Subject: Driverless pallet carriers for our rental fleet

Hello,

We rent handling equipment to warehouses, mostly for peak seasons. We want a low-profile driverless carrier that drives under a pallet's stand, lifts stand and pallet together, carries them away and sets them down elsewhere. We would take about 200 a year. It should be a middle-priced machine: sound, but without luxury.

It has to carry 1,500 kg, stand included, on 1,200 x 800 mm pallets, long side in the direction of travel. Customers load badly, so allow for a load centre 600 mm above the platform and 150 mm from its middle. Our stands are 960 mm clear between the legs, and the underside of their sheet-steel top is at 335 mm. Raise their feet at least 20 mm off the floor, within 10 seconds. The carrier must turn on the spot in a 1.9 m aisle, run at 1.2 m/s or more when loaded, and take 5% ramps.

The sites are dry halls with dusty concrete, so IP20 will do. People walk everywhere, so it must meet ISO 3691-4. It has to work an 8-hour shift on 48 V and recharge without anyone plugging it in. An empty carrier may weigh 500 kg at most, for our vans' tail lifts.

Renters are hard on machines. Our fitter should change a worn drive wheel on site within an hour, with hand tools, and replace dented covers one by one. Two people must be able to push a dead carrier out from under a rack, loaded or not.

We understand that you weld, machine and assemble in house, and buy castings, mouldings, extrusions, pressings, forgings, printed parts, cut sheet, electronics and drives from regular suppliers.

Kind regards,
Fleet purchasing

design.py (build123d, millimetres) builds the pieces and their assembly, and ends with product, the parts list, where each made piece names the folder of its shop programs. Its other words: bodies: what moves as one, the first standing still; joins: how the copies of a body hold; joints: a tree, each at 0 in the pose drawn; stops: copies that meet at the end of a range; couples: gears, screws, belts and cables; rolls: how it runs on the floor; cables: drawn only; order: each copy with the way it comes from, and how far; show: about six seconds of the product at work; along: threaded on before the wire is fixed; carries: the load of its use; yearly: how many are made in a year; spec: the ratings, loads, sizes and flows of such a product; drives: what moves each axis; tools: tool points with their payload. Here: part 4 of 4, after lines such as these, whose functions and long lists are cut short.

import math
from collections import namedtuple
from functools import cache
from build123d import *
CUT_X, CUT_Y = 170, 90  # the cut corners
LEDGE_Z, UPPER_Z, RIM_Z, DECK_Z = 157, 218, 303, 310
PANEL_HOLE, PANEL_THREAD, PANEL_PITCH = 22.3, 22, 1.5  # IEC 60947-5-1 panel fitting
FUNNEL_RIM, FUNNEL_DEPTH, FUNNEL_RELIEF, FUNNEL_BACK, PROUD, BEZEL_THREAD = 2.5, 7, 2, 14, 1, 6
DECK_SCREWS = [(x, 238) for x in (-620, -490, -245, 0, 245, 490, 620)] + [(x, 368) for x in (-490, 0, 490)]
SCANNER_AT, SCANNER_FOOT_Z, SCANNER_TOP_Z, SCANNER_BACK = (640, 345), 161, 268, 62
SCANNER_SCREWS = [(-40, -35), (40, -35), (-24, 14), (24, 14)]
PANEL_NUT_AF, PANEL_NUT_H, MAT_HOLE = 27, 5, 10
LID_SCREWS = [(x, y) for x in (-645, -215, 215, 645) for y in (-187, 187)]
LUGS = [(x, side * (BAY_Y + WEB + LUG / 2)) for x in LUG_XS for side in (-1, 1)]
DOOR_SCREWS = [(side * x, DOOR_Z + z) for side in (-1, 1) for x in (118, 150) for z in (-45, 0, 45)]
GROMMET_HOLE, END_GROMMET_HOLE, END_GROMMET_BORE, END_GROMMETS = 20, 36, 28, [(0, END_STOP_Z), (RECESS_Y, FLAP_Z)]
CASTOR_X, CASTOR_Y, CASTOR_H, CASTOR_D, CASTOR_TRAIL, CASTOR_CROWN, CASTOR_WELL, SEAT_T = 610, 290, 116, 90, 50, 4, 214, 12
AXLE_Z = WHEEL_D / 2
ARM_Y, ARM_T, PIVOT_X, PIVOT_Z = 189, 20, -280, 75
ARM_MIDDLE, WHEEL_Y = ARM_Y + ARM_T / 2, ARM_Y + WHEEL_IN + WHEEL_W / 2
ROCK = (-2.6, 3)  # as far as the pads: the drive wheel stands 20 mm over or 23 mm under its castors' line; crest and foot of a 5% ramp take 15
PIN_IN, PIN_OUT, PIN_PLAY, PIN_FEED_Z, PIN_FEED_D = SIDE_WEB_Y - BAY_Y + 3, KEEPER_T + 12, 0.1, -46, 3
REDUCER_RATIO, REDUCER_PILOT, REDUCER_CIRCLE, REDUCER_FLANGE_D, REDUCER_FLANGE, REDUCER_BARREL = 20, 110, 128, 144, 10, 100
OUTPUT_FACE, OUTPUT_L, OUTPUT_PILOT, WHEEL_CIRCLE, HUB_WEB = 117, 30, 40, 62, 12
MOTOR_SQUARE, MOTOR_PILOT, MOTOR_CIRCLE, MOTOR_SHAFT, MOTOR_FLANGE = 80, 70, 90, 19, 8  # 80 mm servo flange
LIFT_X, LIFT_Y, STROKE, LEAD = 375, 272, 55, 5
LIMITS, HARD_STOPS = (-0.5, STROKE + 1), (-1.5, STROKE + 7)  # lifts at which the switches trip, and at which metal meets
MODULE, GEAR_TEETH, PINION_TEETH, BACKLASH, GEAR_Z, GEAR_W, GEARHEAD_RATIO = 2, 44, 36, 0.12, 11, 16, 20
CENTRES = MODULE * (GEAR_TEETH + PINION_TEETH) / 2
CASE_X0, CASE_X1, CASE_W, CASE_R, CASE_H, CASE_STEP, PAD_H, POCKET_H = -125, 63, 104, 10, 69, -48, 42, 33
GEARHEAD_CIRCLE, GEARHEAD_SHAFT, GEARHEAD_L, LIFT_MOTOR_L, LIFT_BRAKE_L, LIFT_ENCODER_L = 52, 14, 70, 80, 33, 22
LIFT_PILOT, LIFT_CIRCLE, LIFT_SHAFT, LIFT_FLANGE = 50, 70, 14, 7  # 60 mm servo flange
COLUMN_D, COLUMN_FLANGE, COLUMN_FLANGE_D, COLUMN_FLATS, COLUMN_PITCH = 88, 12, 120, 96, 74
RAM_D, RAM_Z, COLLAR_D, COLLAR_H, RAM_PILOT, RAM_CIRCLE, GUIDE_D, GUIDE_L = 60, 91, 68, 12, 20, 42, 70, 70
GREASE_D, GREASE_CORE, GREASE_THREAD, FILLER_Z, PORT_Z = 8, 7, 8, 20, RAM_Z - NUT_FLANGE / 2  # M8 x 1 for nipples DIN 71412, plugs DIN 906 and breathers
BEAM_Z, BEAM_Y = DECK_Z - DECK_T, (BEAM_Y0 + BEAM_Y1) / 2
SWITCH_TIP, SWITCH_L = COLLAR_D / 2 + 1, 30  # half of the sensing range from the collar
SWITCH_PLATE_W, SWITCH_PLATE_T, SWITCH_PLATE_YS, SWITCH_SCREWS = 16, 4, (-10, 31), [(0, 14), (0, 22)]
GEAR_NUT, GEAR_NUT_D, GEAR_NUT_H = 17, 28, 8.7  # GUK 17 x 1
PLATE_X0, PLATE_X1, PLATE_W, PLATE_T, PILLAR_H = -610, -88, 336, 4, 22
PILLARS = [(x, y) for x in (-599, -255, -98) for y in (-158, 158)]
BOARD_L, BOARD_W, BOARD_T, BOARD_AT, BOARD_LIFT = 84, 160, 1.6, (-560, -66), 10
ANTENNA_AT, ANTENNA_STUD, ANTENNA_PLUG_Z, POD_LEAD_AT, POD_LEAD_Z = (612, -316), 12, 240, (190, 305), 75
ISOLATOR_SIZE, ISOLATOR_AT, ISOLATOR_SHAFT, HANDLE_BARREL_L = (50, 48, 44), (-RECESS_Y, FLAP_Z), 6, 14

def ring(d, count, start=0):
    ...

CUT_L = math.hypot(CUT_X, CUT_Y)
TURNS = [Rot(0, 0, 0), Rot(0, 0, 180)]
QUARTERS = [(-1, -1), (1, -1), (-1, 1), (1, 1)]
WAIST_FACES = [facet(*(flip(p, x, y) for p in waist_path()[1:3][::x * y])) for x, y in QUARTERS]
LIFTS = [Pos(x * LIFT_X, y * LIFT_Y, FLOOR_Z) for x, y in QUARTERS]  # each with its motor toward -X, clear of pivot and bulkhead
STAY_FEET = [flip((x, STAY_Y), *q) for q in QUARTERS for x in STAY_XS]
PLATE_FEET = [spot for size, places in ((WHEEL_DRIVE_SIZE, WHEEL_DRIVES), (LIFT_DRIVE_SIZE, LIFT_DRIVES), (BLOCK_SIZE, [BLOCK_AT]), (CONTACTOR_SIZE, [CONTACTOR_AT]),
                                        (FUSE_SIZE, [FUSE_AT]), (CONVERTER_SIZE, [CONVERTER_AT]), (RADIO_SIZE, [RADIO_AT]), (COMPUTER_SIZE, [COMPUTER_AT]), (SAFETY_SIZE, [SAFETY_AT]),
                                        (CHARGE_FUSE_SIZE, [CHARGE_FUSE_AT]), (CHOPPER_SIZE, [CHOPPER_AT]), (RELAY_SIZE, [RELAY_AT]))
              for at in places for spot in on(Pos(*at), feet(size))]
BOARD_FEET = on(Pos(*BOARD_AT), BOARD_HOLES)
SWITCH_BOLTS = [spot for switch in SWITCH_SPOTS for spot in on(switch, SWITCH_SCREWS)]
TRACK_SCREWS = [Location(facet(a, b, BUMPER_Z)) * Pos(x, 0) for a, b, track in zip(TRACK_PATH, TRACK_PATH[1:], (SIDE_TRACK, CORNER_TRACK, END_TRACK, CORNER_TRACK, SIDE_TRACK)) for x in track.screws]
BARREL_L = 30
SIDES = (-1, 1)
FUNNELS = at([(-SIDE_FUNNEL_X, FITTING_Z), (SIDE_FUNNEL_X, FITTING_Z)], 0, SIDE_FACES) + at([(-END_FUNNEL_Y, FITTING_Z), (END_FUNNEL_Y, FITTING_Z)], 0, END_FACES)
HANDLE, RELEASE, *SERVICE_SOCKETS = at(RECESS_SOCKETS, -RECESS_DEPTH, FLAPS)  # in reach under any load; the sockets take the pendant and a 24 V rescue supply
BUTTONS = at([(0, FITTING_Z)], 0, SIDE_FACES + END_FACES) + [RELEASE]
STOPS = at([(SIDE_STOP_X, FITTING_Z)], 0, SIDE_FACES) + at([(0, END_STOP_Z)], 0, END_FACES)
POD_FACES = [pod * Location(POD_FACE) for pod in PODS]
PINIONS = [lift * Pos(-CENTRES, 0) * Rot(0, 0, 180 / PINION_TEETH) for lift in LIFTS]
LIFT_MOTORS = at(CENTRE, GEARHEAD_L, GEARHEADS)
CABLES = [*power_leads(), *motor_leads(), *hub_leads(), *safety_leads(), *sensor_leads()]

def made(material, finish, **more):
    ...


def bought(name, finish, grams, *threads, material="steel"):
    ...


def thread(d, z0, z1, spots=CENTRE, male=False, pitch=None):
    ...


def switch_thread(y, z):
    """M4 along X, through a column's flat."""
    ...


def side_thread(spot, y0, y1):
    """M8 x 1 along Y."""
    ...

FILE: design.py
def named(piece, *numbers):
    return [f"{piece}-{n}" for n in numbers]


def every(piece, count):
    return named(piece, *range(1, count + 1))


def share(piece, k, each):
    """The copies that belong to unit k, counted from 1."""
    return named(piece, *range((k - 1) * each + 1, k * each + 1))


def of(k, *pieces):
    return [f"{piece}-{k}" for piece in pieces]


def put(names, way=(0, 0, 1), travel=60):
    return {"put": names if isinstance(names, list) else [names], "from": [round(v, 4) for v in way], "travel": travel}


def group(name, steps, way=(0, 0, 1), travel=300):
    return [{"group": name, "steps": steps}, put("@" + name, way, travel)]


def out_of(place, sign=1):
    return tuple(Plane(place).z_dir * sign)


GREY, FRAME_PAINT, BLACK, SILVER = "#636268 paint", "#55545a paint", "#1c1c1e plastic", "#d9dadc paint"
S235, S355, DC01, ALLOY, SHEET_ALLOY = "mild steel S235", "structural steel S355", "steel DC01", "aluminium 6061-T6", "aluminium 5052-H32"
CASTOR = "twin-wheel swivel castor 90 mm, 50 mm trail, crowned polyurethane treads, ball bearings, 600 kg"
REDUCER = "planetary wheel reducer 20:1, 90 N m rated, 700 kg wheel load, with clamp hub, paired taper bearings and shaft seal"
SERVO = "servo motor 48 V 1200 W 3000 rpm 3.8 N m, 80 mm flange, with 24 V 6 N m spring brake and safety encoder with two outputs"
LIFT_SERVO = "servo motor 48 V 200 W 3000 rpm 0.64 N m, 60 mm flange, with 24 V spring brake and absolute encoder"
GEARHEAD = "planetary gearbox 20:1, 60 mm, sealed, with clamp hub"
BALL_SCREW = "ball screw 25 x 5 with flange nut DIN 69051, ends machined"
BEARING = "angular contact ball bearing 7204 B 2RS, 20 x 47 x 14"
STOP_BUTTON = "emergency stop button 22 mm, two NC contacts, 24 V"
RING_BUTTON = "push button 22 mm with steel ring, momentary, one NO and one NC contact, 24 V"
PANEL_BARREL = thread(PANEL_THREAD, 0, -BARREL_L, male=True, pitch=PANEL_PITCH)

MADE = {
    **{name: made(S235, FRAME_PAINT) for name in ("Floor plate", "Side web", "Left side web", "Wheel door", "Bay wall", "Cross web", "End web", "Bulkhead", "Castor seat", "Lug", "Lift pad", "Bumper rail",
                                                  "Carrier", "Socket recess", "Towing eye")},
    **{name: made(S355, FRAME_PAINT) for name in ("Lift beam", "Saddle", "End rib")},
    **{name: made(S355, "zinc steel") for name in ("Rocker arm", "Bogie seat")},
    **{name: made(S235, "zinc steel") for name in ("Pivot tube", "Keeper", "Lid rail", "Scanner bracket", "Corner stay", "Stop stay")},
    **{name: made(DC01, GREY) for name in ("Side cover", "Flap cover", "Flap", "Corner skirt", "Pod skirt", "Corner ledge", "Left corner ledge", "Side fascia", "End fascia", "Upper corner", "Left upper corner")},
    **{name: made("aluminium 6063-T6", "aluminium") for name in ("End track", "Corner track", "Side track")},
    **{name: made("rubber EPDM", "#3b3b39 rubber") for name in ("Lid mat", "Hatch mat")},
    **{name: made(SHEET_ALLOY, "black paint") for name in ("Lid", "Hatch frame")}, "Hatch": made(S235, "black paint"),
    "Gear case": made(ALLOY, "aluminium", threads=[t for side in SIDES for t in side_thread((-CENTRES, FILLER_Z), side * CASE_W / 2, side * (CASE_W / 2 - GREASE_THREAD - 2))]),
    "Lift column": made(ALLOY, "aluminium", threads=[t for side in SIDES for t in side_thread((0, PORT_Z - CASE_H), side * COLUMN_D / 2, side * GUIDE_D / 2)] + [switch_thread(*spot) for spot in SWITCH_BOLTS]),
    "Switch plate": made(S235, "zinc steel", threads=thread(8, 0, SWITCH_PLATE_T, pitch=1)),
    "Wheel hub": made(ALLOY, "aluminium"), "Case gasket": made("card", "#5f7f6a plastic"), "Coil shield": made(SHEET_ALLOY, "aluminium"),
    "Camera bezel": made(ALLOY, SILVER), "Sensor funnel": made(ALLOY, SILVER, threads=thread(PANEL_THREAD, -FUNNEL_RELIEF, -FUNNEL_BACK, male=True, pitch=PANEL_PITCH)),
    **{name: made("case-hardening steel 16MnCr5", "steel") for name in ("Lift gear", "Lift pinion")},
    "Bearing cap": made("free-cutting steel 11SMnPb30", "zinc steel"), "Pivot bush": made("phosphor bronze", "bronze"),
    "Deck plate": made(S355, GREY), "Battery tray": made(DC01, "zinc steel"), "Electronics plate": made(SHEET_ALLOY, "aluminium"),
    "Pivot pin": made("steel C45", "nickel", threads=thread(GREASE_D, PIN_OUT, PIN_OUT - GREASE_THREAD, pitch=1)), "Ram": made("steel C45", "chrome"),
    "Stop pad": made("rubber NR", "black rubber"), "Tyre": made("rubber NR", "black rubber"), "Camera pod": made("PA12", GREY), "Pod bezel": made(SHEET_ALLOY, "white paint"),
    "Lamp lens": made("acrylic", "#38383a plastic"), "Interface board": made("FR4", "green plastic"),
}

STANDARD = {
    "Castor screw": "ISO4762 M10x20", "Keeper screw": "ISO4762 M6x12", "Door screw": "ISO4762 M6x12", "Dowel": "ISO2338 6x12", "Shield screw": "ISO4762 M5x12", "Reducer screw": "ISO4762 M8x25",
    "Motor screw": "ISO4762 M6x20", "Wheel screw": "ISO4762 M8x25", "Long case screw": "ISO4762 M8x65", "Short case screw": "ISO4762 M8x50", "Gearhead screw": "ISO4762 M5x16",
    "Lift motor screw": "ISO4762 M5x16", "Pinion screw": "ISO4762 M5x16", "Antenna nut": "ISO4035 M12x1", "Column screw": "ISO4762 M6x25", "Ram screw": "ISO7380 M8x30",
    "Battery screw": "ISO4762 M8x16", "Charger screw": "ISO4762 M5x10", "Plate screw": "ISO4762 M6x12", "Unit screw": "ISO4762 M4x8", "Board screw": "ISO4762 M3x6",
    "Fan screw": "ISO4762 M4x35", "Speaker screw": "ISO4762 M4x30", "Carrier screw": "ISO4762 M10x25", "Track screw": "ISO7380 M4x6", "Scanner screw": "ISO7380 M5x12", "Bracket screw": "ISO7380 M4x8",
    "Hub screw": "ISO4762 M4x8", "Fascia screw": "ISO7380 M4x6", "Stop stay screw": "ISO7380 M4x10", "Switch nut": "ISO4035 M8x1", "Camera screw": "ISO4762 M3x25",
    "Switch plate screw": "ISO4762 M4x10", "Isolator screw": "ISO4762 M4x10", "Levelling stud": "ISO7380 M5x20", "Levelling nut": "ISO4035 M5",
}
DARK_STANDARD = {"Deck screw": "ISO10642 M6x12", "Cover screw": "ISO7380 M5x8", "Pod screw": "TAPPING 3.5x9.5", "Stay screw": "ISO7380 M4x6", "Lid screw": "ISO10642 M4x8"}

BOUGHT = {
    "Castor plate": bought(CASTOR, "zinc steel", 1500),
    "Castor fork": bought(CASTOR, "zinc steel", 1300), "Castor wheels": bought(CASTOR, "#4a4038 plastic", 1650),
    "Wheel reducer": bought(REDUCER, "blackened steel", 4800, thread(6, 0, 15, ring(MOTOR_CIRCLE, 4, 45))),
    "Reducer output": bought(REDUCER, "steel", 1200, thread(8, OUTPUT_FACE, OUTPUT_FACE - 18, ring(WHEEL_CIRCLE, 6))), "Reducer sun": bought(REDUCER, "steel", 400),
    "Wheel motor": bought(SERVO, "black paint", 2400), "Wheel rotor": bought(SERVO, "steel", 1100), "Wheel brake": bought(SERVO, "zinc steel", 950), "Wheel encoder": bought(SERVO, BLACK, 120),
    "Lift gearhead": bought(GEARHEAD, "blackened steel", 750, thread(5, 0, 12, ring(GEARHEAD_CIRCLE, 4, 45)), thread(5, GEARHEAD_L, GEARHEAD_L - 13, ring(LIFT_CIRCLE, 4, 45))),
    "Gearhead sun": bought(GEARHEAD, "steel", 120),
    "Gearhead output": bought(GEARHEAD, "steel", 230, thread(5, GEAR_Z + 1 - PAD_H, GEAR_Z + 14 - PAD_H)),
    "Lift motor": bought(LIFT_SERVO, "black paint", 750), "Lift rotor": bought(LIFT_SERVO, "steel", 330), "Lift brake": bought(LIFT_SERVO, "zinc steel", 400), "Lift encoder": bought(LIFT_SERVO, BLACK, 80),
    "Ball screw": bought(BALL_SCREW, "steel", 640, thread(GEAR_NUT, 1.5, GEAR_Z + 1, male=True, pitch=1)), "Ball nut": bought(BALL_SCREW, "steel", 380),
    "Gear nut": bought("self-locking shaft nut GUK 17 x 1", "zinc steel", 20, thread(GEAR_NUT, 0, GEAR_NUT_H, pitch=1)),
    "Bearing inner ring": bought(BEARING, "steel", 40), "Bearing outer ring": bought(BEARING, "steel", 70),
    "Motor key": bought("parallel key DIN 6885 B 6 x 6 x 25", "steel", 7), "Gear key": bought("parallel key DIN 6885 B 6 x 6 x 20", "steel", 6), "Pinion key": bought("parallel key DIN 6885 B 5 x 5 x 18", "steel", 4),
    "Pinion washer": bought("shaft end washer 5.3 x 20 x 3", "blackened steel", 7), "Wiper": bought("rod wiper 60 x 68.6 x 5", "black rubber", 7, material="rubber NBR"),
    "Ball nut screw": bought("shoulder screw ISO 7379 6 x 10, M5", "blackened steel", 6, thread(5, 0, -9.5, male=True)),
    "Guide bush": bought("self-lubricating bronze bush with graphite plugs, 60 x 70 x 70", "bronze", 540, material="phosphor bronze"),
    "Wave spring": bought("wave spring 46.5 x 40, 4 high when free, 400 N at 2", "blackened steel", 5, material="spring steel"),
    "Pivot shim": bought("shim rings DIN 988 25 x 35, a pack of 1 to 3", "steel", 7),
    "Grease nipple": bought("grease nipple DIN 71412 A M8 x 1", "zinc steel", 4, thread(GREASE_D, 0, -5.5, male=True, pitch=1)),
    "Grease plug": bought("screw plug DIN 906 M8 x 1", "zinc steel", 2, thread(GREASE_D, 0, -GREASE_THREAD, male=True, pitch=1)),
    "Breather": bought("breather plug M8 x 1 with 40 um sintered bronze filter", "bronze", 4, thread(GREASE_D, 0, -6.5, male=True, pitch=1), material="brass"),
    "Limit switch": bought("inductive proximity switch M8, 24 V", "nickel", 15, thread(8, 0, SWITCH_L - 10, male=True, pitch=1)),
    "Battery": bought("LiFePO4 battery 48 V 120 Ah with management board, protection, shunt and thermistors", "#2c3e55 paint", 55000),
    "Charging coil": bought("inductive charging receiver coil 3000 W", BLACK, 2600, material="PA6-GF30"), "Charger": bought("inductive charge controller 48 V 60 A with CAN enable, wired interlock and two fan outputs", "aluminium", 3000, material="aluminium"),
    "Wheel servo driver": bought("servo driver 48 V, 30 A rated, 60 A peak, safe torque off, 24 V logic supply, CAN", "aluminium", 900, material="aluminium"),
    "Lift servo driver": bought("servo driver 48 V, 8 A rated, 20 A peak, safe torque off, 24 V logic supply, brake output, CAN", "aluminium", 350, material="aluminium"),
    "Distribution block": bought("two-pole distribution block 160 A with branch fuses", "#8a8d90 plastic", 450, material="PA6-GF30 V0"),
    "Contactor": bought("DC contactor 48 V 200 A with precharge and fused tap, 24 V coil", BLACK, 500, material="PA6-GF30 V0"),
    "Main fuse": bought("fuse 150 A 80 V in covered holder, with two terminals on its output", BLACK, 150, material="PA6-GF30 V0"),
    "Charge fuse": bought("fuse 80 A 80 V in covered holder", BLACK, 100, material="PA6-GF30 V0"),
    "Brake chopper": bought("brake chopper 48 V, on at 58 V, with 0.6 ohm resistor for 5 kJ", "aluminium", 700, material="aluminium"),
    "Brake relay": bought("two-channel safety brake relay for two brakes of 24 V 2 A, with force-guided contacts, feedback and current monitor", "#e6c319 plastic", 150, material="PC-ABS V0"),
    "Converter": bought("DC/DC converter 48 V to 24 V, 360 W", "aluminium", 600, material="aluminium"),
    "Radio": bought("industrial WLAN client, power over Ethernet", "#2f5f8f paint", 300, material="aluminium"),
    "Computer": bought("fanless vehicle computer 24 V 45 W with inertial unit, three CAN and five Ethernet ports", "#303236 paint", 1400, material="aluminium"),
    "Safety controller": bought("two-channel safety controller 24 V with speed monitor for two encoders", "#e6c319 plastic", 700, material="PC-ABS V0"),
    "Isolator": bought("base-mounted battery isolator 48 V 200 A with two shrouded 25 mm2 sockets, early-break auxiliary contact and 6 mm square shaft", BLACK, 280, material="PA6-GF30 V0"),
    "Isolator handle": bought("door-coupling handle M22 for a 6 mm square shaft, lockable", "#c0281e plastic", 30, thread(PANEL_THREAD, 0, -HANDLE_BARREL_L, male=True, pitch=PANEL_PITCH), material="PA6"),
    "Plate pillar": bought("hexagon spacer M6 x 22, male-female", "zinc steel", 14, thread(6, 0, -8, male=True), thread(6, PILLAR_H, 0.3 * PILLAR_H)),
    "Board pillar": bought("hexagon spacer M3 x 10, male-female", "brass", 2, thread(3, 0, -5, male=True), thread(3, BOARD_LIFT, 0.3 * BOARD_LIFT), material="brass"),
    "Fan": bought("fan 80 x 25, 24 V 2 W", BLACK, 90, material="PBT-GF30"), "Speaker": bought("warning sounder 24 V 3 W, 80 mm frame", BLACK, 150, material="ABS"),
    "Scanner": bought("safety laser scanner 275 degrees with Ethernet, 24 V 4 W", "#111113 plastic", 670, thread(5, SCANNER_TOP_Z, SCANNER_TOP_Z - 10, SCANNER_SCREWS), material="aluminium"),
    "Sensor hub": bought("five-port CAN sensor hub 24 V", "#d07a1e plastic", 110, material="PBT-GF30"),
    "Antenna": bought("WLAN puck antenna 40 mm with M12 stud", BLACK, 45, thread(ANTENNA_STUD, 0, 14, male=True, pitch=1), material="ABS"),
    "Depth camera": bought("stereo depth camera, USB 5 V", "#111113 plastic", 75, material="aluminium"), "Side camera": bought("stereo depth camera module, USB 5 V", "#111113 plastic", 25, material="aluminium"),
    "Light bar": bought("self-adhesive flat RGB LED light bar 24 V 2 W", "white plastic", 10, material="PC"),
    "Ultrasonic sensor": bought("ultrasonic distance sensor 14 mm, 24 V", BLACK, 12, material="PBT-GF30"),
    "Ring button": bought(RING_BUTTON, SILVER, 40, PANEL_BARREL), "Button cap": bought(RING_BUTTON, "#3a3a3e plastic", 2, material="PC"),
    "Stop switch": bought(STOP_BUTTON, "#f0cf6e plastic", 45, PANEL_BARREL, material="PA6"), "Stop knob": bought(STOP_BUTTON, "#e01f1b plastic", 12, material="PA6"),
    "Fan guard": bought("wire finger guard for an 80 mm fan", "chrome", 20), "Grommet": bought("grommet for a 20 mm hole in 4 mm sheet", "black rubber", 3, material="rubber EPDM"),
    "Web grommet": bought("grommet for a 20 mm hole in 6 mm plate", "black rubber", 4, material="rubber EPDM"),
    "End grommet": bought("grommet for a 36 mm hole in 6 mm plate", "black rubber", 6, material="rubber EPDM"),
    "Bumper": bought("safety edge 18 x 17 with snap foot, 1,310 mm, supplied mitred and sealed with lead and end resistor, 24 V", "black rubber", 260, material="rubber EPDM"),
    "Rail edge": bought("self-adhesive miniature safety edge 10 x 10, 1,800 mm, supplied mitred and sealed with lead and end resistor, 24 V", "black rubber", 120, material="TPE"),
    "Magnet": bought("neodymium disc magnet 12 x 3", "nickel", 3),
    "Service socket": bought("keyed eight-pole panel socket M22", "nickel", 35, PANEL_BARREL, material="brass"),
    "Panel nut": bought("panel nut M22 x 1.5", "nickel", 10, thread(PANEL_THREAD, 0, PANEL_NUT_H, pitch=PANEL_PITCH), material="brass"),
}

UP, DOWN, X, BACK, Y = (0, 0, 1), (0, 0, -1), (1, 0, 0), (-1, 0, 0), (0, 1, 0)
UNITS = list(enumerate(QUARTERS, 1))
MODULES = [(1, -1, "near"), (2, 1, "far")]
LEDGES = ["Corner ledge-1", "Left corner ledge-1", "Left corner ledge-2", "Corner ledge-2"]
SKIRTS = ["Corner skirt-1", "Pod skirt-1", "Corner skirt-2", "Pod skirt-2"]
UPPER_CORNERS = ["Upper corner-1", "Left upper corner-1", "Left upper corner-2", "Upper corner-2"]
SIDE_WEBS = ["Side web-1", "Left side web-1"]
RUNNER_Y = 350  # under a pallet's outer runner
LIFT_RATIO = GEAR_TEETH / PINION_TEETH

bodies, joints, stops, couples, drives = {"frame": []}, [], [], [], []

# Frame, bogies and beams: MAG fillet welds. Skirts and hatch frame: TIG, ground flush.
joins = [[piece, "Floor plate-1", "weld"] for name, count in (("Side web", 1), ("Left side web", 1), ("Bay wall", 4), ("Cross web", 2), ("End web", 2), ("Bulkhead", 2), ("Bumper rail", 2), ("Towing eye", 2), ("Lift pad", 4))
         for piece in every(name, count)]
joins += [["Hatch frame-1", "Lid-1", "weld"], ["Lid mat-1", "Lid-1", "glue"], ["Hatch mat-1", "Hatch-1", "glue"]]
joins += [[magnet, piece, how] for n, seat, lid in ((1, "Hatch frame-1", "Hatch-1"), (2, "Socket recess-1", "Flap-1"), (3, "Socket recess-2", "Flap-2"))
          for magnet in share("Magnet", n, 2) for piece, how in ((seat, "glue"), (lid, "magnet"))]
joins += [[f"Lug-{n}", f"Bay wall-{QUARTERS.index((math.copysign(1, x), math.copysign(1, y))) + 1}", "weld"] for n, (x, y) in enumerate(LUGS, 1)]
joins += [[*of(n, "Ultrasonic sensor", "Sensor funnel"), "glue"] for n in range(1, 9)]


def hinge(name, parent, spot, axis, pieces, **more):
    bodies[name] = pieces
    joints.append({"name": name, "type": "hinge", "on": parent, "moves": name, "at": list(spot), "axis": list(axis), **more})


for k, side, name in MODULES:
    rocker, wheel, rotor, rail = f"{name} rocker", f"{name} wheel", f"{name} rotor", f"{name} rail"
    axle = (0, side * WHEEL_Y, AXLE_Z)
    hinge(rocker, "frame", (PIVOT_X, side * ARM_MIDDLE, PIVOT_Z), Y, of(k, "Rocker arm", "Pivot tube", "Bogie seat", "Wheel reducer", "Wheel motor", "Wheel brake", "Wheel encoder") + of(2 * k - 1, "Castor plate")
          + share("Castor screw", 2 * k - 1, 4) + share("Pivot bush", k, 2) + share("Reducer screw", k, 6) + share("Motor screw", k, 4), range=list(ROCK), holds_by="load")
    hinge(wheel, rocker, axle, Y, of(k, "Reducer output", "Wheel hub", "Tyre") + share("Wheel screw", k, 6))
    hinge(rotor, rocker, axle, Y, of(k, "Wheel rotor", "Reducer sun", "Motor key"))
    couples.append({"follows": rotor, "drive": wheel, "ratio": REDUCER_RATIO, "between": of(k, "Reducer sun", "Reducer output"), "unit": True})
    drives.append({"joint": wheel, "by": of(k, "Wheel motor", "Wheel rotor"), "rated": 70, "peak": 140, "speed": 860, "brake": True})
    stops += [{"joint": rocker, "at": angle, "between": [f"Rocker arm-{k}", pad]} for angle, pad in zip(ROCK, share("Stop pad", k, 2))]
    joins += [[*of(k, "Pivot tube", "Rocker arm"), "weld"], [*of(k, "Bogie seat", "Rocker arm"), "weld"], [*of(k, "Tyre", "Wheel hub"), "overmould"], [*of(k, "Motor key", "Wheel rotor"), "press"],
              [*of(k, "Socket recess", "Flap cover"), "weld"], [*of(k, "Bumper", "End track"), "snap"], [*of(k, "Rail edge", "Deck plate"), "glue"],
              [*of(k, "Side camera", "Camera pod"), "glue"], [*of(k, "Pod bezel", "Camera pod"), "glue"], [*of(k, "Reducer sun", "Wheel rotor"), "clamp"]]
    joins += [[f"Castor seat-{k}", piece, "weld"] for piece in (f"Bay wall-{2 * k}", f"Bulkhead-{k}", SIDE_WEBS[k - 1], "End web-2")]
    joins += [[f"Bulkhead-{k}", piece, "weld"] for piece in (f"Bay wall-{2 * k}", SIDE_WEBS[k - 1])] + [[pad, "Floor plate-1", "glue"] for pad in share("Stop pad", k, 2)]
    joins += [[bush, f"Pivot tube-{k}", "press"] for bush in share("Pivot bush", k, 2)]
    bodies[rail] = of(k, "Lift beam", "Deck plate", "Rail edge") + [copy for piece, each in (("Saddle", 2), ("End rib", 2), ("Ram", 2), ("Ball nut", 2), ("Ball nut screw", 12), ("Ram screw", 8),
                                                                                             ("Deck screw", len(DECK_SCREWS))) for copy in share(piece, k, each)]
    joints.append({"name": f"{name} lift", "type": "slide", "on": "frame", "moves": rail, "at": [0, side * LIFT_Y, BEAM_Z], "axis": list(UP), "range": list(HARD_STOPS)})
    stops += [{"joint": f"{name} lift", "at": lift, "between": of(2 * k, *pair)} for lift, pair in zip(HARD_STOPS, (("Saddle", "Lift column"), ("Ram", "Guide bush")))]

for k, (x, y) in UNITS:
    end, side = 1 + (x > 0), 1 + (y > 0)
    lift, rocker = (f"{MODULES[side - 1][2]} {axis}" for axis in ("lift", "rocker"))
    hinge(f"castor {k}", rocker if x < 0 else "frame", (x * CASTOR_X, y * CASTOR_Y, CASTOR_H), UP, of(k, "Castor fork"))
    hinge(f"castor wheels {k}", f"castor {k}", (x * CASTOR_X - CASTOR_TRAIL, y * CASTOR_Y, CASTOR_D / 2), Y, of(k, "Castor wheels"))
    hinge(f"screw {k}", "frame", LIFTS[k - 1].position, UP, of(k, "Ball screw", "Lift gear", "Gear key", "Gear nut") + share("Bearing inner ring", k, 2))
    hinge(f"pinion {k}", "frame", PINIONS[k - 1].position, UP, of(k, "Gearhead output", "Lift pinion", "Pinion key", "Pinion washer", "Pinion screw"))
    hinge(f"lift rotor {k}", "frame", LIFT_MOTORS[k - 1].position, UP, of(k, "Lift rotor", "Gearhead sun"))
    couples += [{"follows": f"screw {k}", "drive": lift, "ratio": -360 / LEAD, "between": of(k, "Ball screw", "Ball nut"), "unit": True},
                {"follows": f"pinion {k}", "drive": f"screw {k}", "ratio": -LIFT_RATIO, "between": of(k, "Lift pinion", "Lift gear")},
                {"follows": f"lift rotor {k}", "drive": f"pinion {k}", "ratio": GEARHEAD_RATIO, "between": of(k, "Gearhead sun", "Gearhead output"), "unit": True}]
    # The driver limits the current to this peak, which lies under the motor's rated torque. It lifts an off-centre load against the guide's friction, as the runners bear outboard of the rams.
    drives.append({"joint": lift, "by": of(k, "Lift motor", "Lift rotor"), "rated": 10000, "peak": 12000, "speed": 10, "brake": True})
    joins += [[f"Bay wall-{k}", f"Cross web-{end}", "weld"], [f"Bay wall-{k}", f"End web-{end}", "weld"], [LEDGES[k - 1], SKIRTS[k - 1], "weld"],
              [f"Saddle-{k}", f"Lift beam-{side}", "weld"], [f"End rib-{k}", f"Lift beam-{side}", "weld"], [*of(k, "End rib", "Saddle"), "weld"],
              [f"Lamp lens-{k}", UPPER_CORNERS[k - 1], "glue"], [*of(k, "Light bar", "Lamp lens"), "glue"], [f"Camera bezel-{k}", UPPER_CORNERS[k - 1], "glue"],
              [*of(k, "Guide bush", "Lift column"), "press"], [*of(k, "Gear key", "Ball screw"), "press"], [*of(k, "Pinion key", "Gearhead output"), "press"],
              [*of(k, "Gearhead sun", "Lift rotor"), "clamp"]]
    joins += [[inner, f"Ball screw-{k}", "press"] for inner in share("Bearing inner ring", k, 2)] + [[dowel, f"Lift pad-{k}", "press"] for dowel in share("Dowel", k, 2)]


def bogie(k, side):
    """It slides in from the -X end, a little above its place."""
    outward, inward = (0, side, 0), (0, -side, 0)
    inner, outer = share("Pivot bush", k, 2)
    steps = [put(f"Rocker arm-{k}"), put(f"Pivot tube-{k}", outward, 100), put(f"Bogie seat-{k}"), put(inner, inward), put(outer, outward)]
    return [{"put": share("Stop pad", k, 2), "path": [[0, 0, 20], [60, 0, 0], [0, 0, 200]]}, {"group": f"bogie {k}", "steps": steps}, {"put": [f"@bogie {k}"], "path": [[0, 0, 11], [-950, 0, 0]]},
            put(share("Pivot shim", k, 2), UP, 170), put(f"Pivot pin-{k}", outward, 200), put(f"Keeper-{k}"), put(share("Keeper screw", k, 2), outward), put(f"Grease nipple-{k + 4}", outward)]


def drive_unit(k, side):
    """Motor and reducer go in as one, through the side web's arch; with the side cover and the door off they come out the same way."""
    outward, inward = (0, side, 0), (0, -side, 0)
    motor = [put(of(k, "Wheel motor", "Wheel rotor", "Wheel brake", "Wheel encoder")), put(f"Motor key-{k}", (-side, 0, 0))]
    wheel = [put(f"Wheel hub-{k}"), {"put": [f"Tyre-{k}"], "in_place": "poured"}]
    steps = [put(of(k, "Wheel reducer", "Reducer output", "Reducer sun")), *group(f"motor {k}", motor, inward, 80), put(share("Motor screw", k, 4), inward, 130)]
    return [*group(f"drive unit {k}", steps, outward, 430), put(share("Reducer screw", k, 6), outward, 250), *group(f"wheel {k}", wheel, outward, 200), put(share("Wheel screw", k, 6), outward),
            put(f"Wheel door-{k}", outward), put(share("Door screw", k, len(DOOR_SCREWS)), outward), put(f"Web grommet-{k}", outward)]


def limit_switch(n):
    steps = [put(f"Limit switch-{n}"), put(f"Switch nut-{n}", BACK), put(f"Switch plate-{n}", BACK)]
    return [*group(f"limit {n}", steps, X, 60), put(share("Switch plate screw", n, 2), X)]


def lift_unit(k, y):
    keyward = tuple(Plane(PINIONS[k - 1]).x_dir)
    ram = [put(of(k, "Ball screw", "Ball nut")), put(f"Ram-{k}", UP, 120), put(share("Ball nut screw", k, 6), DOWN), put(f"Bearing cap-{k}", DOWN, 90), put(f"Wave spring-{k}", DOWN, 90),
           *(put(of(n, "Bearing inner ring", "Bearing outer ring"), DOWN, 90) for n in (2 * k, 2 * k - 1)), put(f"Gear key-{k}", X)]
    motor = [put(of(k, "Lift gearhead", "Gearhead output", "Gearhead sun")), put(of(k, "Lift motor", "Lift rotor", "Lift brake", "Lift encoder")), put(share("Lift motor screw", k, 4), UP, 140),
             put(f"Pinion key-{k}", keyward)]
    column = [put(f"Lift column-{k}"), put(f"Guide bush-{k}", DOWN, 200), put(f"Wiper-{k}")]
    steps = [put(f"Gear case-{k}"), *group(f"screw and ram {k}", ram, UP, 90), put(f"Lift gear-{k}", DOWN), put(f"Gear nut-{k}", DOWN), *group(f"column {k}", column, UP, 220),
             put(share("Column screw", k, 4), UP, 200), *limit_switch(2 * k - 1), *limit_switch(2 * k), put(f"Breather-{k}", (0, -y, 0)),
             *group(f"gearmotor {k}", motor, UP, 240), put(share("Gearhead screw", k, 4), DOWN),
             put(f"Lift pinion-{k}", DOWN), put(f"Pinion washer-{k}", DOWN), put(f"Pinion screw-{k}", DOWN), put(f"Grease plug-{k}", (0, -y, 0)), put(f"Grease plug-{k + 4}", (0, y, 0))]
    return [put(share("Dowel", k, 2), UP, 200), put(f"Case gasket-{k}", UP, 200), *group(f"lift unit {k}", steps), put(share("Long case screw", k, 2) + share("Short case screw", k, 2), UP, 250),
            put(f"Grease nipple-{k}", (0, y, 0))]


def fitted(names, place, nut):
    """A panel fitting, pushed in from outside, and its nut."""
    return [put(names, out_of(place)), put(f"Panel nut-{nut}", out_of(place, -1), 40)]


def fascia(piece, n):
    steps = [put(piece)]
    for m in (2 * n - 1, 2 * n):
        steps += fitted(f"Sensor funnel-{m}", FUNNELS[m - 1], m) + [put(f"Ultrasonic sensor-{m}", out_of(FUNNELS[m - 1], -1))]
    steps += fitted(of(n, "Ring button", "Button cap"), BUTTONS[n - 1], 8 + n)
    if n < 3:
        steps += [put(f"Stop stay-{n}", out_of(STOPS[n - 1], -1)), *fitted(of(n, "Stop switch", "Stop knob"), STOPS[n - 1], 12 + n)]
    return group(f"fascia {n}", steps, UP, 120)


def lower_corner(k, x, y):
    steps = [put(SKIRTS[k - 1]), put(LEDGES[k - 1])]
    if x > 0:
        n, face = k // 2, out_of(POD_FACES[k // 2 - 1])
        steps += [{"put": [f"Camera pod-{n}"], "path": [[20, 0, 0], [0, 60 * y, 0]]}, put(share("Pod screw", n, 2), (0, y, 0)), put(f"Side camera-{n}", face), put(f"Pod bezel-{n}", face)]
    outward = tuple(WAIST_FACES[k - 1].z_dir)
    return [*group(f"lower corner {k}", steps, outward, 250), put(named("Cover screw", 11 + 2 * k, 12 + 2 * k), outward)]


def upper_corner(k, x, y):
    inward = (-x * CUT_Y / CUT_L, -y * CUT_X / CUT_L, 0)
    steps = [put(UPPER_CORNERS[k - 1]), put(f"Lamp lens-{k}", inward), put(f"Light bar-{k}", inward), put(f"Camera bezel-{k}", (x, 0, 0)), put(f"Depth camera-{k}", (-x, 0, 0)),
             put(share("Camera screw", k, 2), (-x, 0, 0))]
    return [*group(f"upper corner {k}", steps, (x, 0, 0), 300), put(share("Stay screw", k, 2), (0, y, 0))]


def end_cover(k, x):
    outward, inward = (x, 0, 0), (-x, 0, 0)
    if x < 0:
        fittings = [*fitted(of(5, "Ring button", "Button cap"), RELEASE, 17), *fitted("Isolator handle-1", HANDLE, 18)]
    else:
        fittings = [step for n, socket in enumerate(SERVICE_SOCKETS, 1) for step in fitted(f"Service socket-{n}", socket, 18 + n)]
    steps = [put(f"Flap cover-{k}"), put(f"Socket recess-{k}", inward), put(share("Magnet", k + 1, 2), inward), *fittings, put(f"Flap-{k}", outward),
             *fitted(of(k + 2, "Stop switch", "Stop knob"), STOPS[k + 1], 14 + k)]
    return [*group(f"end cover {k}", steps, outward, 140), put(share("Cover screw", k + 4, 2), outward)]


def load_rail(k):
    beam = [put(f"Lift beam-{k}"), put(share("Saddle", k, 2), DOWN), put(share("End rib", k, 2), DOWN)]
    return [*group(f"beam {k}", beam, UP, 80), put(share("Ram screw", k, 8)), *group(f"deck {k}", [put(f"Deck plate-{k}"), put(f"Rail edge-{k}", DOWN)], UP, 60), put(share("Deck screw", k, len(DECK_SCREWS)))]


FRAME_STEPS = [put("Floor plate-1"), put(every("Lift pad", 4)), put(every("Bay wall", 4)), put(every("Cross web", 2), UP, 200), put(every("Bulkhead", 2), UP, 200), put(every("Castor seat", 2), UP, 100),
               put(every("End web", 2), UP, 200), put(SIDE_WEBS, UP, 200), put(every("Lug", len(LUGS)) + every("Towing eye", 2)), put(every("Bumper rail", 2), DOWN)]
PLATE_STEPS = [put("Electronics plate-1"), put(every("Wheel servo driver", 2) + every("Lift servo driver", 4) + of(1, "Distribution block", "Contactor", "Main fuse", "Charge fuse", "Brake chopper",
                                                                                                                     "Brake relay", "Converter", "Radio", "Computer", "Safety controller")),
               put(every("Unit screw", len(PLATE_FEET)), UP, 120), put(every("Board pillar", len(BOARD_FEET))), put("Interface board-1"), put(every("Board screw", len(BOARD_FEET)))]
CARRIER_STEPS = [put("Carrier-1"), put(every("Grommet", 2)), put(every("Antenna", 2), DOWN), put(every("Antenna nut", 2)), put(every("Levelling stud", 6), DOWN), put(every("Levelling nut", 6))]

order = group("frame", FRAME_STEPS) + [step for k, side, _ in MODULES for step in bogie(k, side)]
order += [put(of(k, "Castor plate", "Castor fork", "Castor wheels"), DOWN, 140) for k, _ in UNITS] + [put(every("Castor screw", 16), DOWN, 140)]
order += [put(every(piece, count), BACK) for piece, count in (("Fan", 4), ("Fan guard", 4), ("Fan screw", 16))] + [put("Speaker-1", X), put(every("Speaker screw", 4), X)]
order += [put(share("End grommet", k, len(END_GROMMETS)), (x, 0, 0)) for k, x, _ in MODULES]
order += [put("Isolator-1", BACK), put(every("Isolator screw", 2), BACK), *(put(grommet, X) for grommet in named("Web grommet", 3, 4))]
order += [step for k, side, _ in MODULES for step in drive_unit(k, side)] + [step for k, (x, y) in UNITS for step in lift_unit(k, y)]
order += [put("Coil shield-1", UP, 220), put(of(1, "Charging coil", "Charger", "Battery tray"), UP, 220), put("Battery-1", UP, 220),
          put(every("Shield screw", 4) + every("Charger screw", 6) + every("Battery screw", 4), UP, 220),
          put(every("Plate pillar", len(PILLARS)), UP, 200), *group("electronics", PLATE_STEPS), put(every("Plate screw", len(PILLARS)), UP, 200)]
order += [*group("carrier", CARRIER_STEPS, UP, 120), put(every("Lid rail", 2)), put(every("Carrier screw", len(LUGS)), UP, 100)]
order += [step for k, (x, y) in UNITS for step in lower_corner(k, x, y)]
for k, side, _ in MODULES:
    order += [put(f"Side cover-{k}", (0, side, 0), 120), put(share("Cover screw", k, 4), (0, side, 0)),
              *end_cover(k, side), *group(f"scanner {k}", [put(f"Scanner-{k}"), put(f"Scanner bracket-{k}"), put(share("Scanner screw", k, 4))], UP, 140),
              put(share("Levelling nut", k + 2, 3))]
order += [put(f"End track-{k}", (x, 0, 0)) for k, x, _ in MODULES] + [put(f"{piece}-{k}", (0, y, 0)) for piece in ("Corner track", "Side track") for k, (x, y) in UNITS]
order += [put(f"Track screw-{n}", out_of(place)) for n, place in enumerate((turn * screw for turn in TURNS[::-1] for screw in TRACK_SCREWS), 1)] + [put(f"Bumper-{k}", (x, 0, 0), 300) for k, x, _ in MODULES]
order += [put(every("Corner stay", 4) + every("Sensor hub", 4), UP, 100), put(every("Bracket screw", len(STAY_FEET)) + every("Hub screw", 8), UP, 100)]
order += [step for k, (x, y) in UNITS for step in upper_corner(k, x, y)]
order += [step for n, piece in enumerate(every("Side fascia", 2) + every("End fascia", 2), 1) for step in fascia(piece, n)] + [put(every("Fascia screw", 20) + every("Stop stay screw", 4), UP, 100)]
order += [*load_rail(1), *load_rail(2),
          *group("lid", [put("Lid-1"), put("Hatch frame-1", DOWN), put(share("Magnet", 1, 2)), put("Lid mat-1")], UP, 60), put(every("Lid screw", len(LID_SCREWS))),
          *group("hatch", [put("Hatch-1"), put("Hatch mat-1")], UP, 60)]

product = {
    "name": "Low-profile lifting AGV, 1,500 kg",
    "yearly": 200,
    "pieces": {**{name: {"folder": name.lower().replace(" ", "_"), **piece} for name, piece in MADE.items()}, **{name: {"bought": size} for name, size in STANDARD.items()},
               **{name: {"bought": size, "finish": "blackened steel"} for name, size in DARK_STANDARD.items()}, **BOUGHT},
    "bodies": bodies,
    "joins": joins,
    "joints": joints,
    "stops": stops,
    "couples": couples,
    "drives": drives,
    "rolls": {"along": list(X), "wheels": [[f"{name} wheel", f"Tyre-{k}"] for k, _, name in MODULES] + [[f"castor wheels {k}", f"Castor wheels-{k}"] for k, _ in UNITS]},
    # The load's centre lies at most 600 mm above the deck, and within 150 mm of its middle at 1,500 kg, 200 mm at 1,000 kg and 300 mm at 500 kg.
    # The computer works out mass and centre from the four lift drivers' torques over a short rise and fall of the freed load, whose mean cancels the guides' friction.
    # It sets down what is outside these limits, and stops the lift if the four together push with over 30 kN. Its inertial unit stops the robot if the frame pitches.
    "tools": [{"on": f"Deck plate-{k}", "at": [0, side * RUNNER_Y, DECK_Z], "payload_kg": 750} for k, side, _ in MODULES],
    "carries": [{"on": every("Deck plate", 2), "newtons": 14700}],
    # Rails and what hangs on them:
    #   48 V, 150 A fuse: battery > main fuse > isolator > contactor > distribution block, on 25 mm2. The block's brake chopper takes what a full or cold battery refuses.
    #   Charging, 60 A on 16 mm2: coil > charger > 80 A fuse > the main fuse's output, on the battery's side of the isolator, so that no source reaches a load with the isolator off.
    #     It runs only while the battery enables it and the isolator's auxiliary contact, which opens before the main one, closes its interlock. It feeds its own two fans.
    #   Wheel drivers, 30 A rated and 60 A peak each on 2 x 6 mm2: a motor and an encoder lead each, hanging in a loop to the bogie.
    #   Lift drivers, 8 A rated each on 2 x 2.5 mm2: one lead for motor and brake, one for the encoder and both limit switches. They run from 0 to 55 mm by their encoders; all four stop if one trips or lags by 0.2 mm.
    #   24 V, 15 A on 2 x 2.5 mm2, of which 9.4 A are drawn with everything on: the contactor's fused tap > converter > interface board, which fuses each branch.
    #     Computer with cameras and radio: 2.8 A, 5 A fuse. Safety controller with scanners, contactor coil and safe-torque-off inputs: 1.2 A, 3 A fuse. Wheel brakes: 2 x 1 A, 4 A fuse.
    #     Drivers' logic (6 x 0.15 A) and lift brakes (4 x 0.32 A), on a chain of their own: 2.2 A, 4 A fuse. Sensor hubs: 0.9 A, two 2 A fuses. Fans and sounder: 0.3 A, 1 A fuse.
    #   Rescue socket, 24 V 3.2 A from outside when the robot is dead: a 5 A fuse and two diodes on the board feed the safety controller's and the wheel brakes' branches, and nothing else.
    #   Computer: CAN master of the six drivers; CAN to the board and to the battery; Ethernet to both scanners, radio and safety controller; six cameras on USB; a service port under the hatch.
    #   Sensor hubs: ultrasonic sensors and light bars.
    #   Safety controller: scanners, the wheel encoders' second outputs, four stop buttons, four reset buttons, the release button, two bumpers, two rail edges and the pendant's socket.
    #     Its own chain brings safe torque off to the six drivers. It picks the scanners' fields by speed and direction, and allows 0.3 m/s under a rack and 0.8 m/s on a ramp.
    #   Wheel brakes: the brake relay has a force-guided contact in the plus and another in the minus of each. Only the safety controller closes them, by two outputs; it reads contacts and brake currents back
    #     at every stop, and refuses to start on a fault. For pushing, it frees the brakes only while the release button is held, its two contacts agree, no stop button is down and the wheels stay under 0.3 m/s.
    #   A stop brakes the wheels electrically, then takes the torque off, drops the brakes and opens the contactor. A rail edge stops the rails and raises them.
    "cables": CABLES,
    "order": order,
    "show": [{"move": {"roll": 500}, "seconds": 1.5}, {"move": {"near lift": STROKE, "far lift": STROKE}, "seconds": 1.5}, {"move": {"roll": 1200}, "seconds": 1.5},
             {"move": {"near lift": 0, "far lift": 0}, "seconds": 1.5}],
    "spec": {"size": [1530, 910, DECK_Z], "grams": 400000, "volts": 48, "watts": 600, "run_hours": 8, "ip": 20},
}
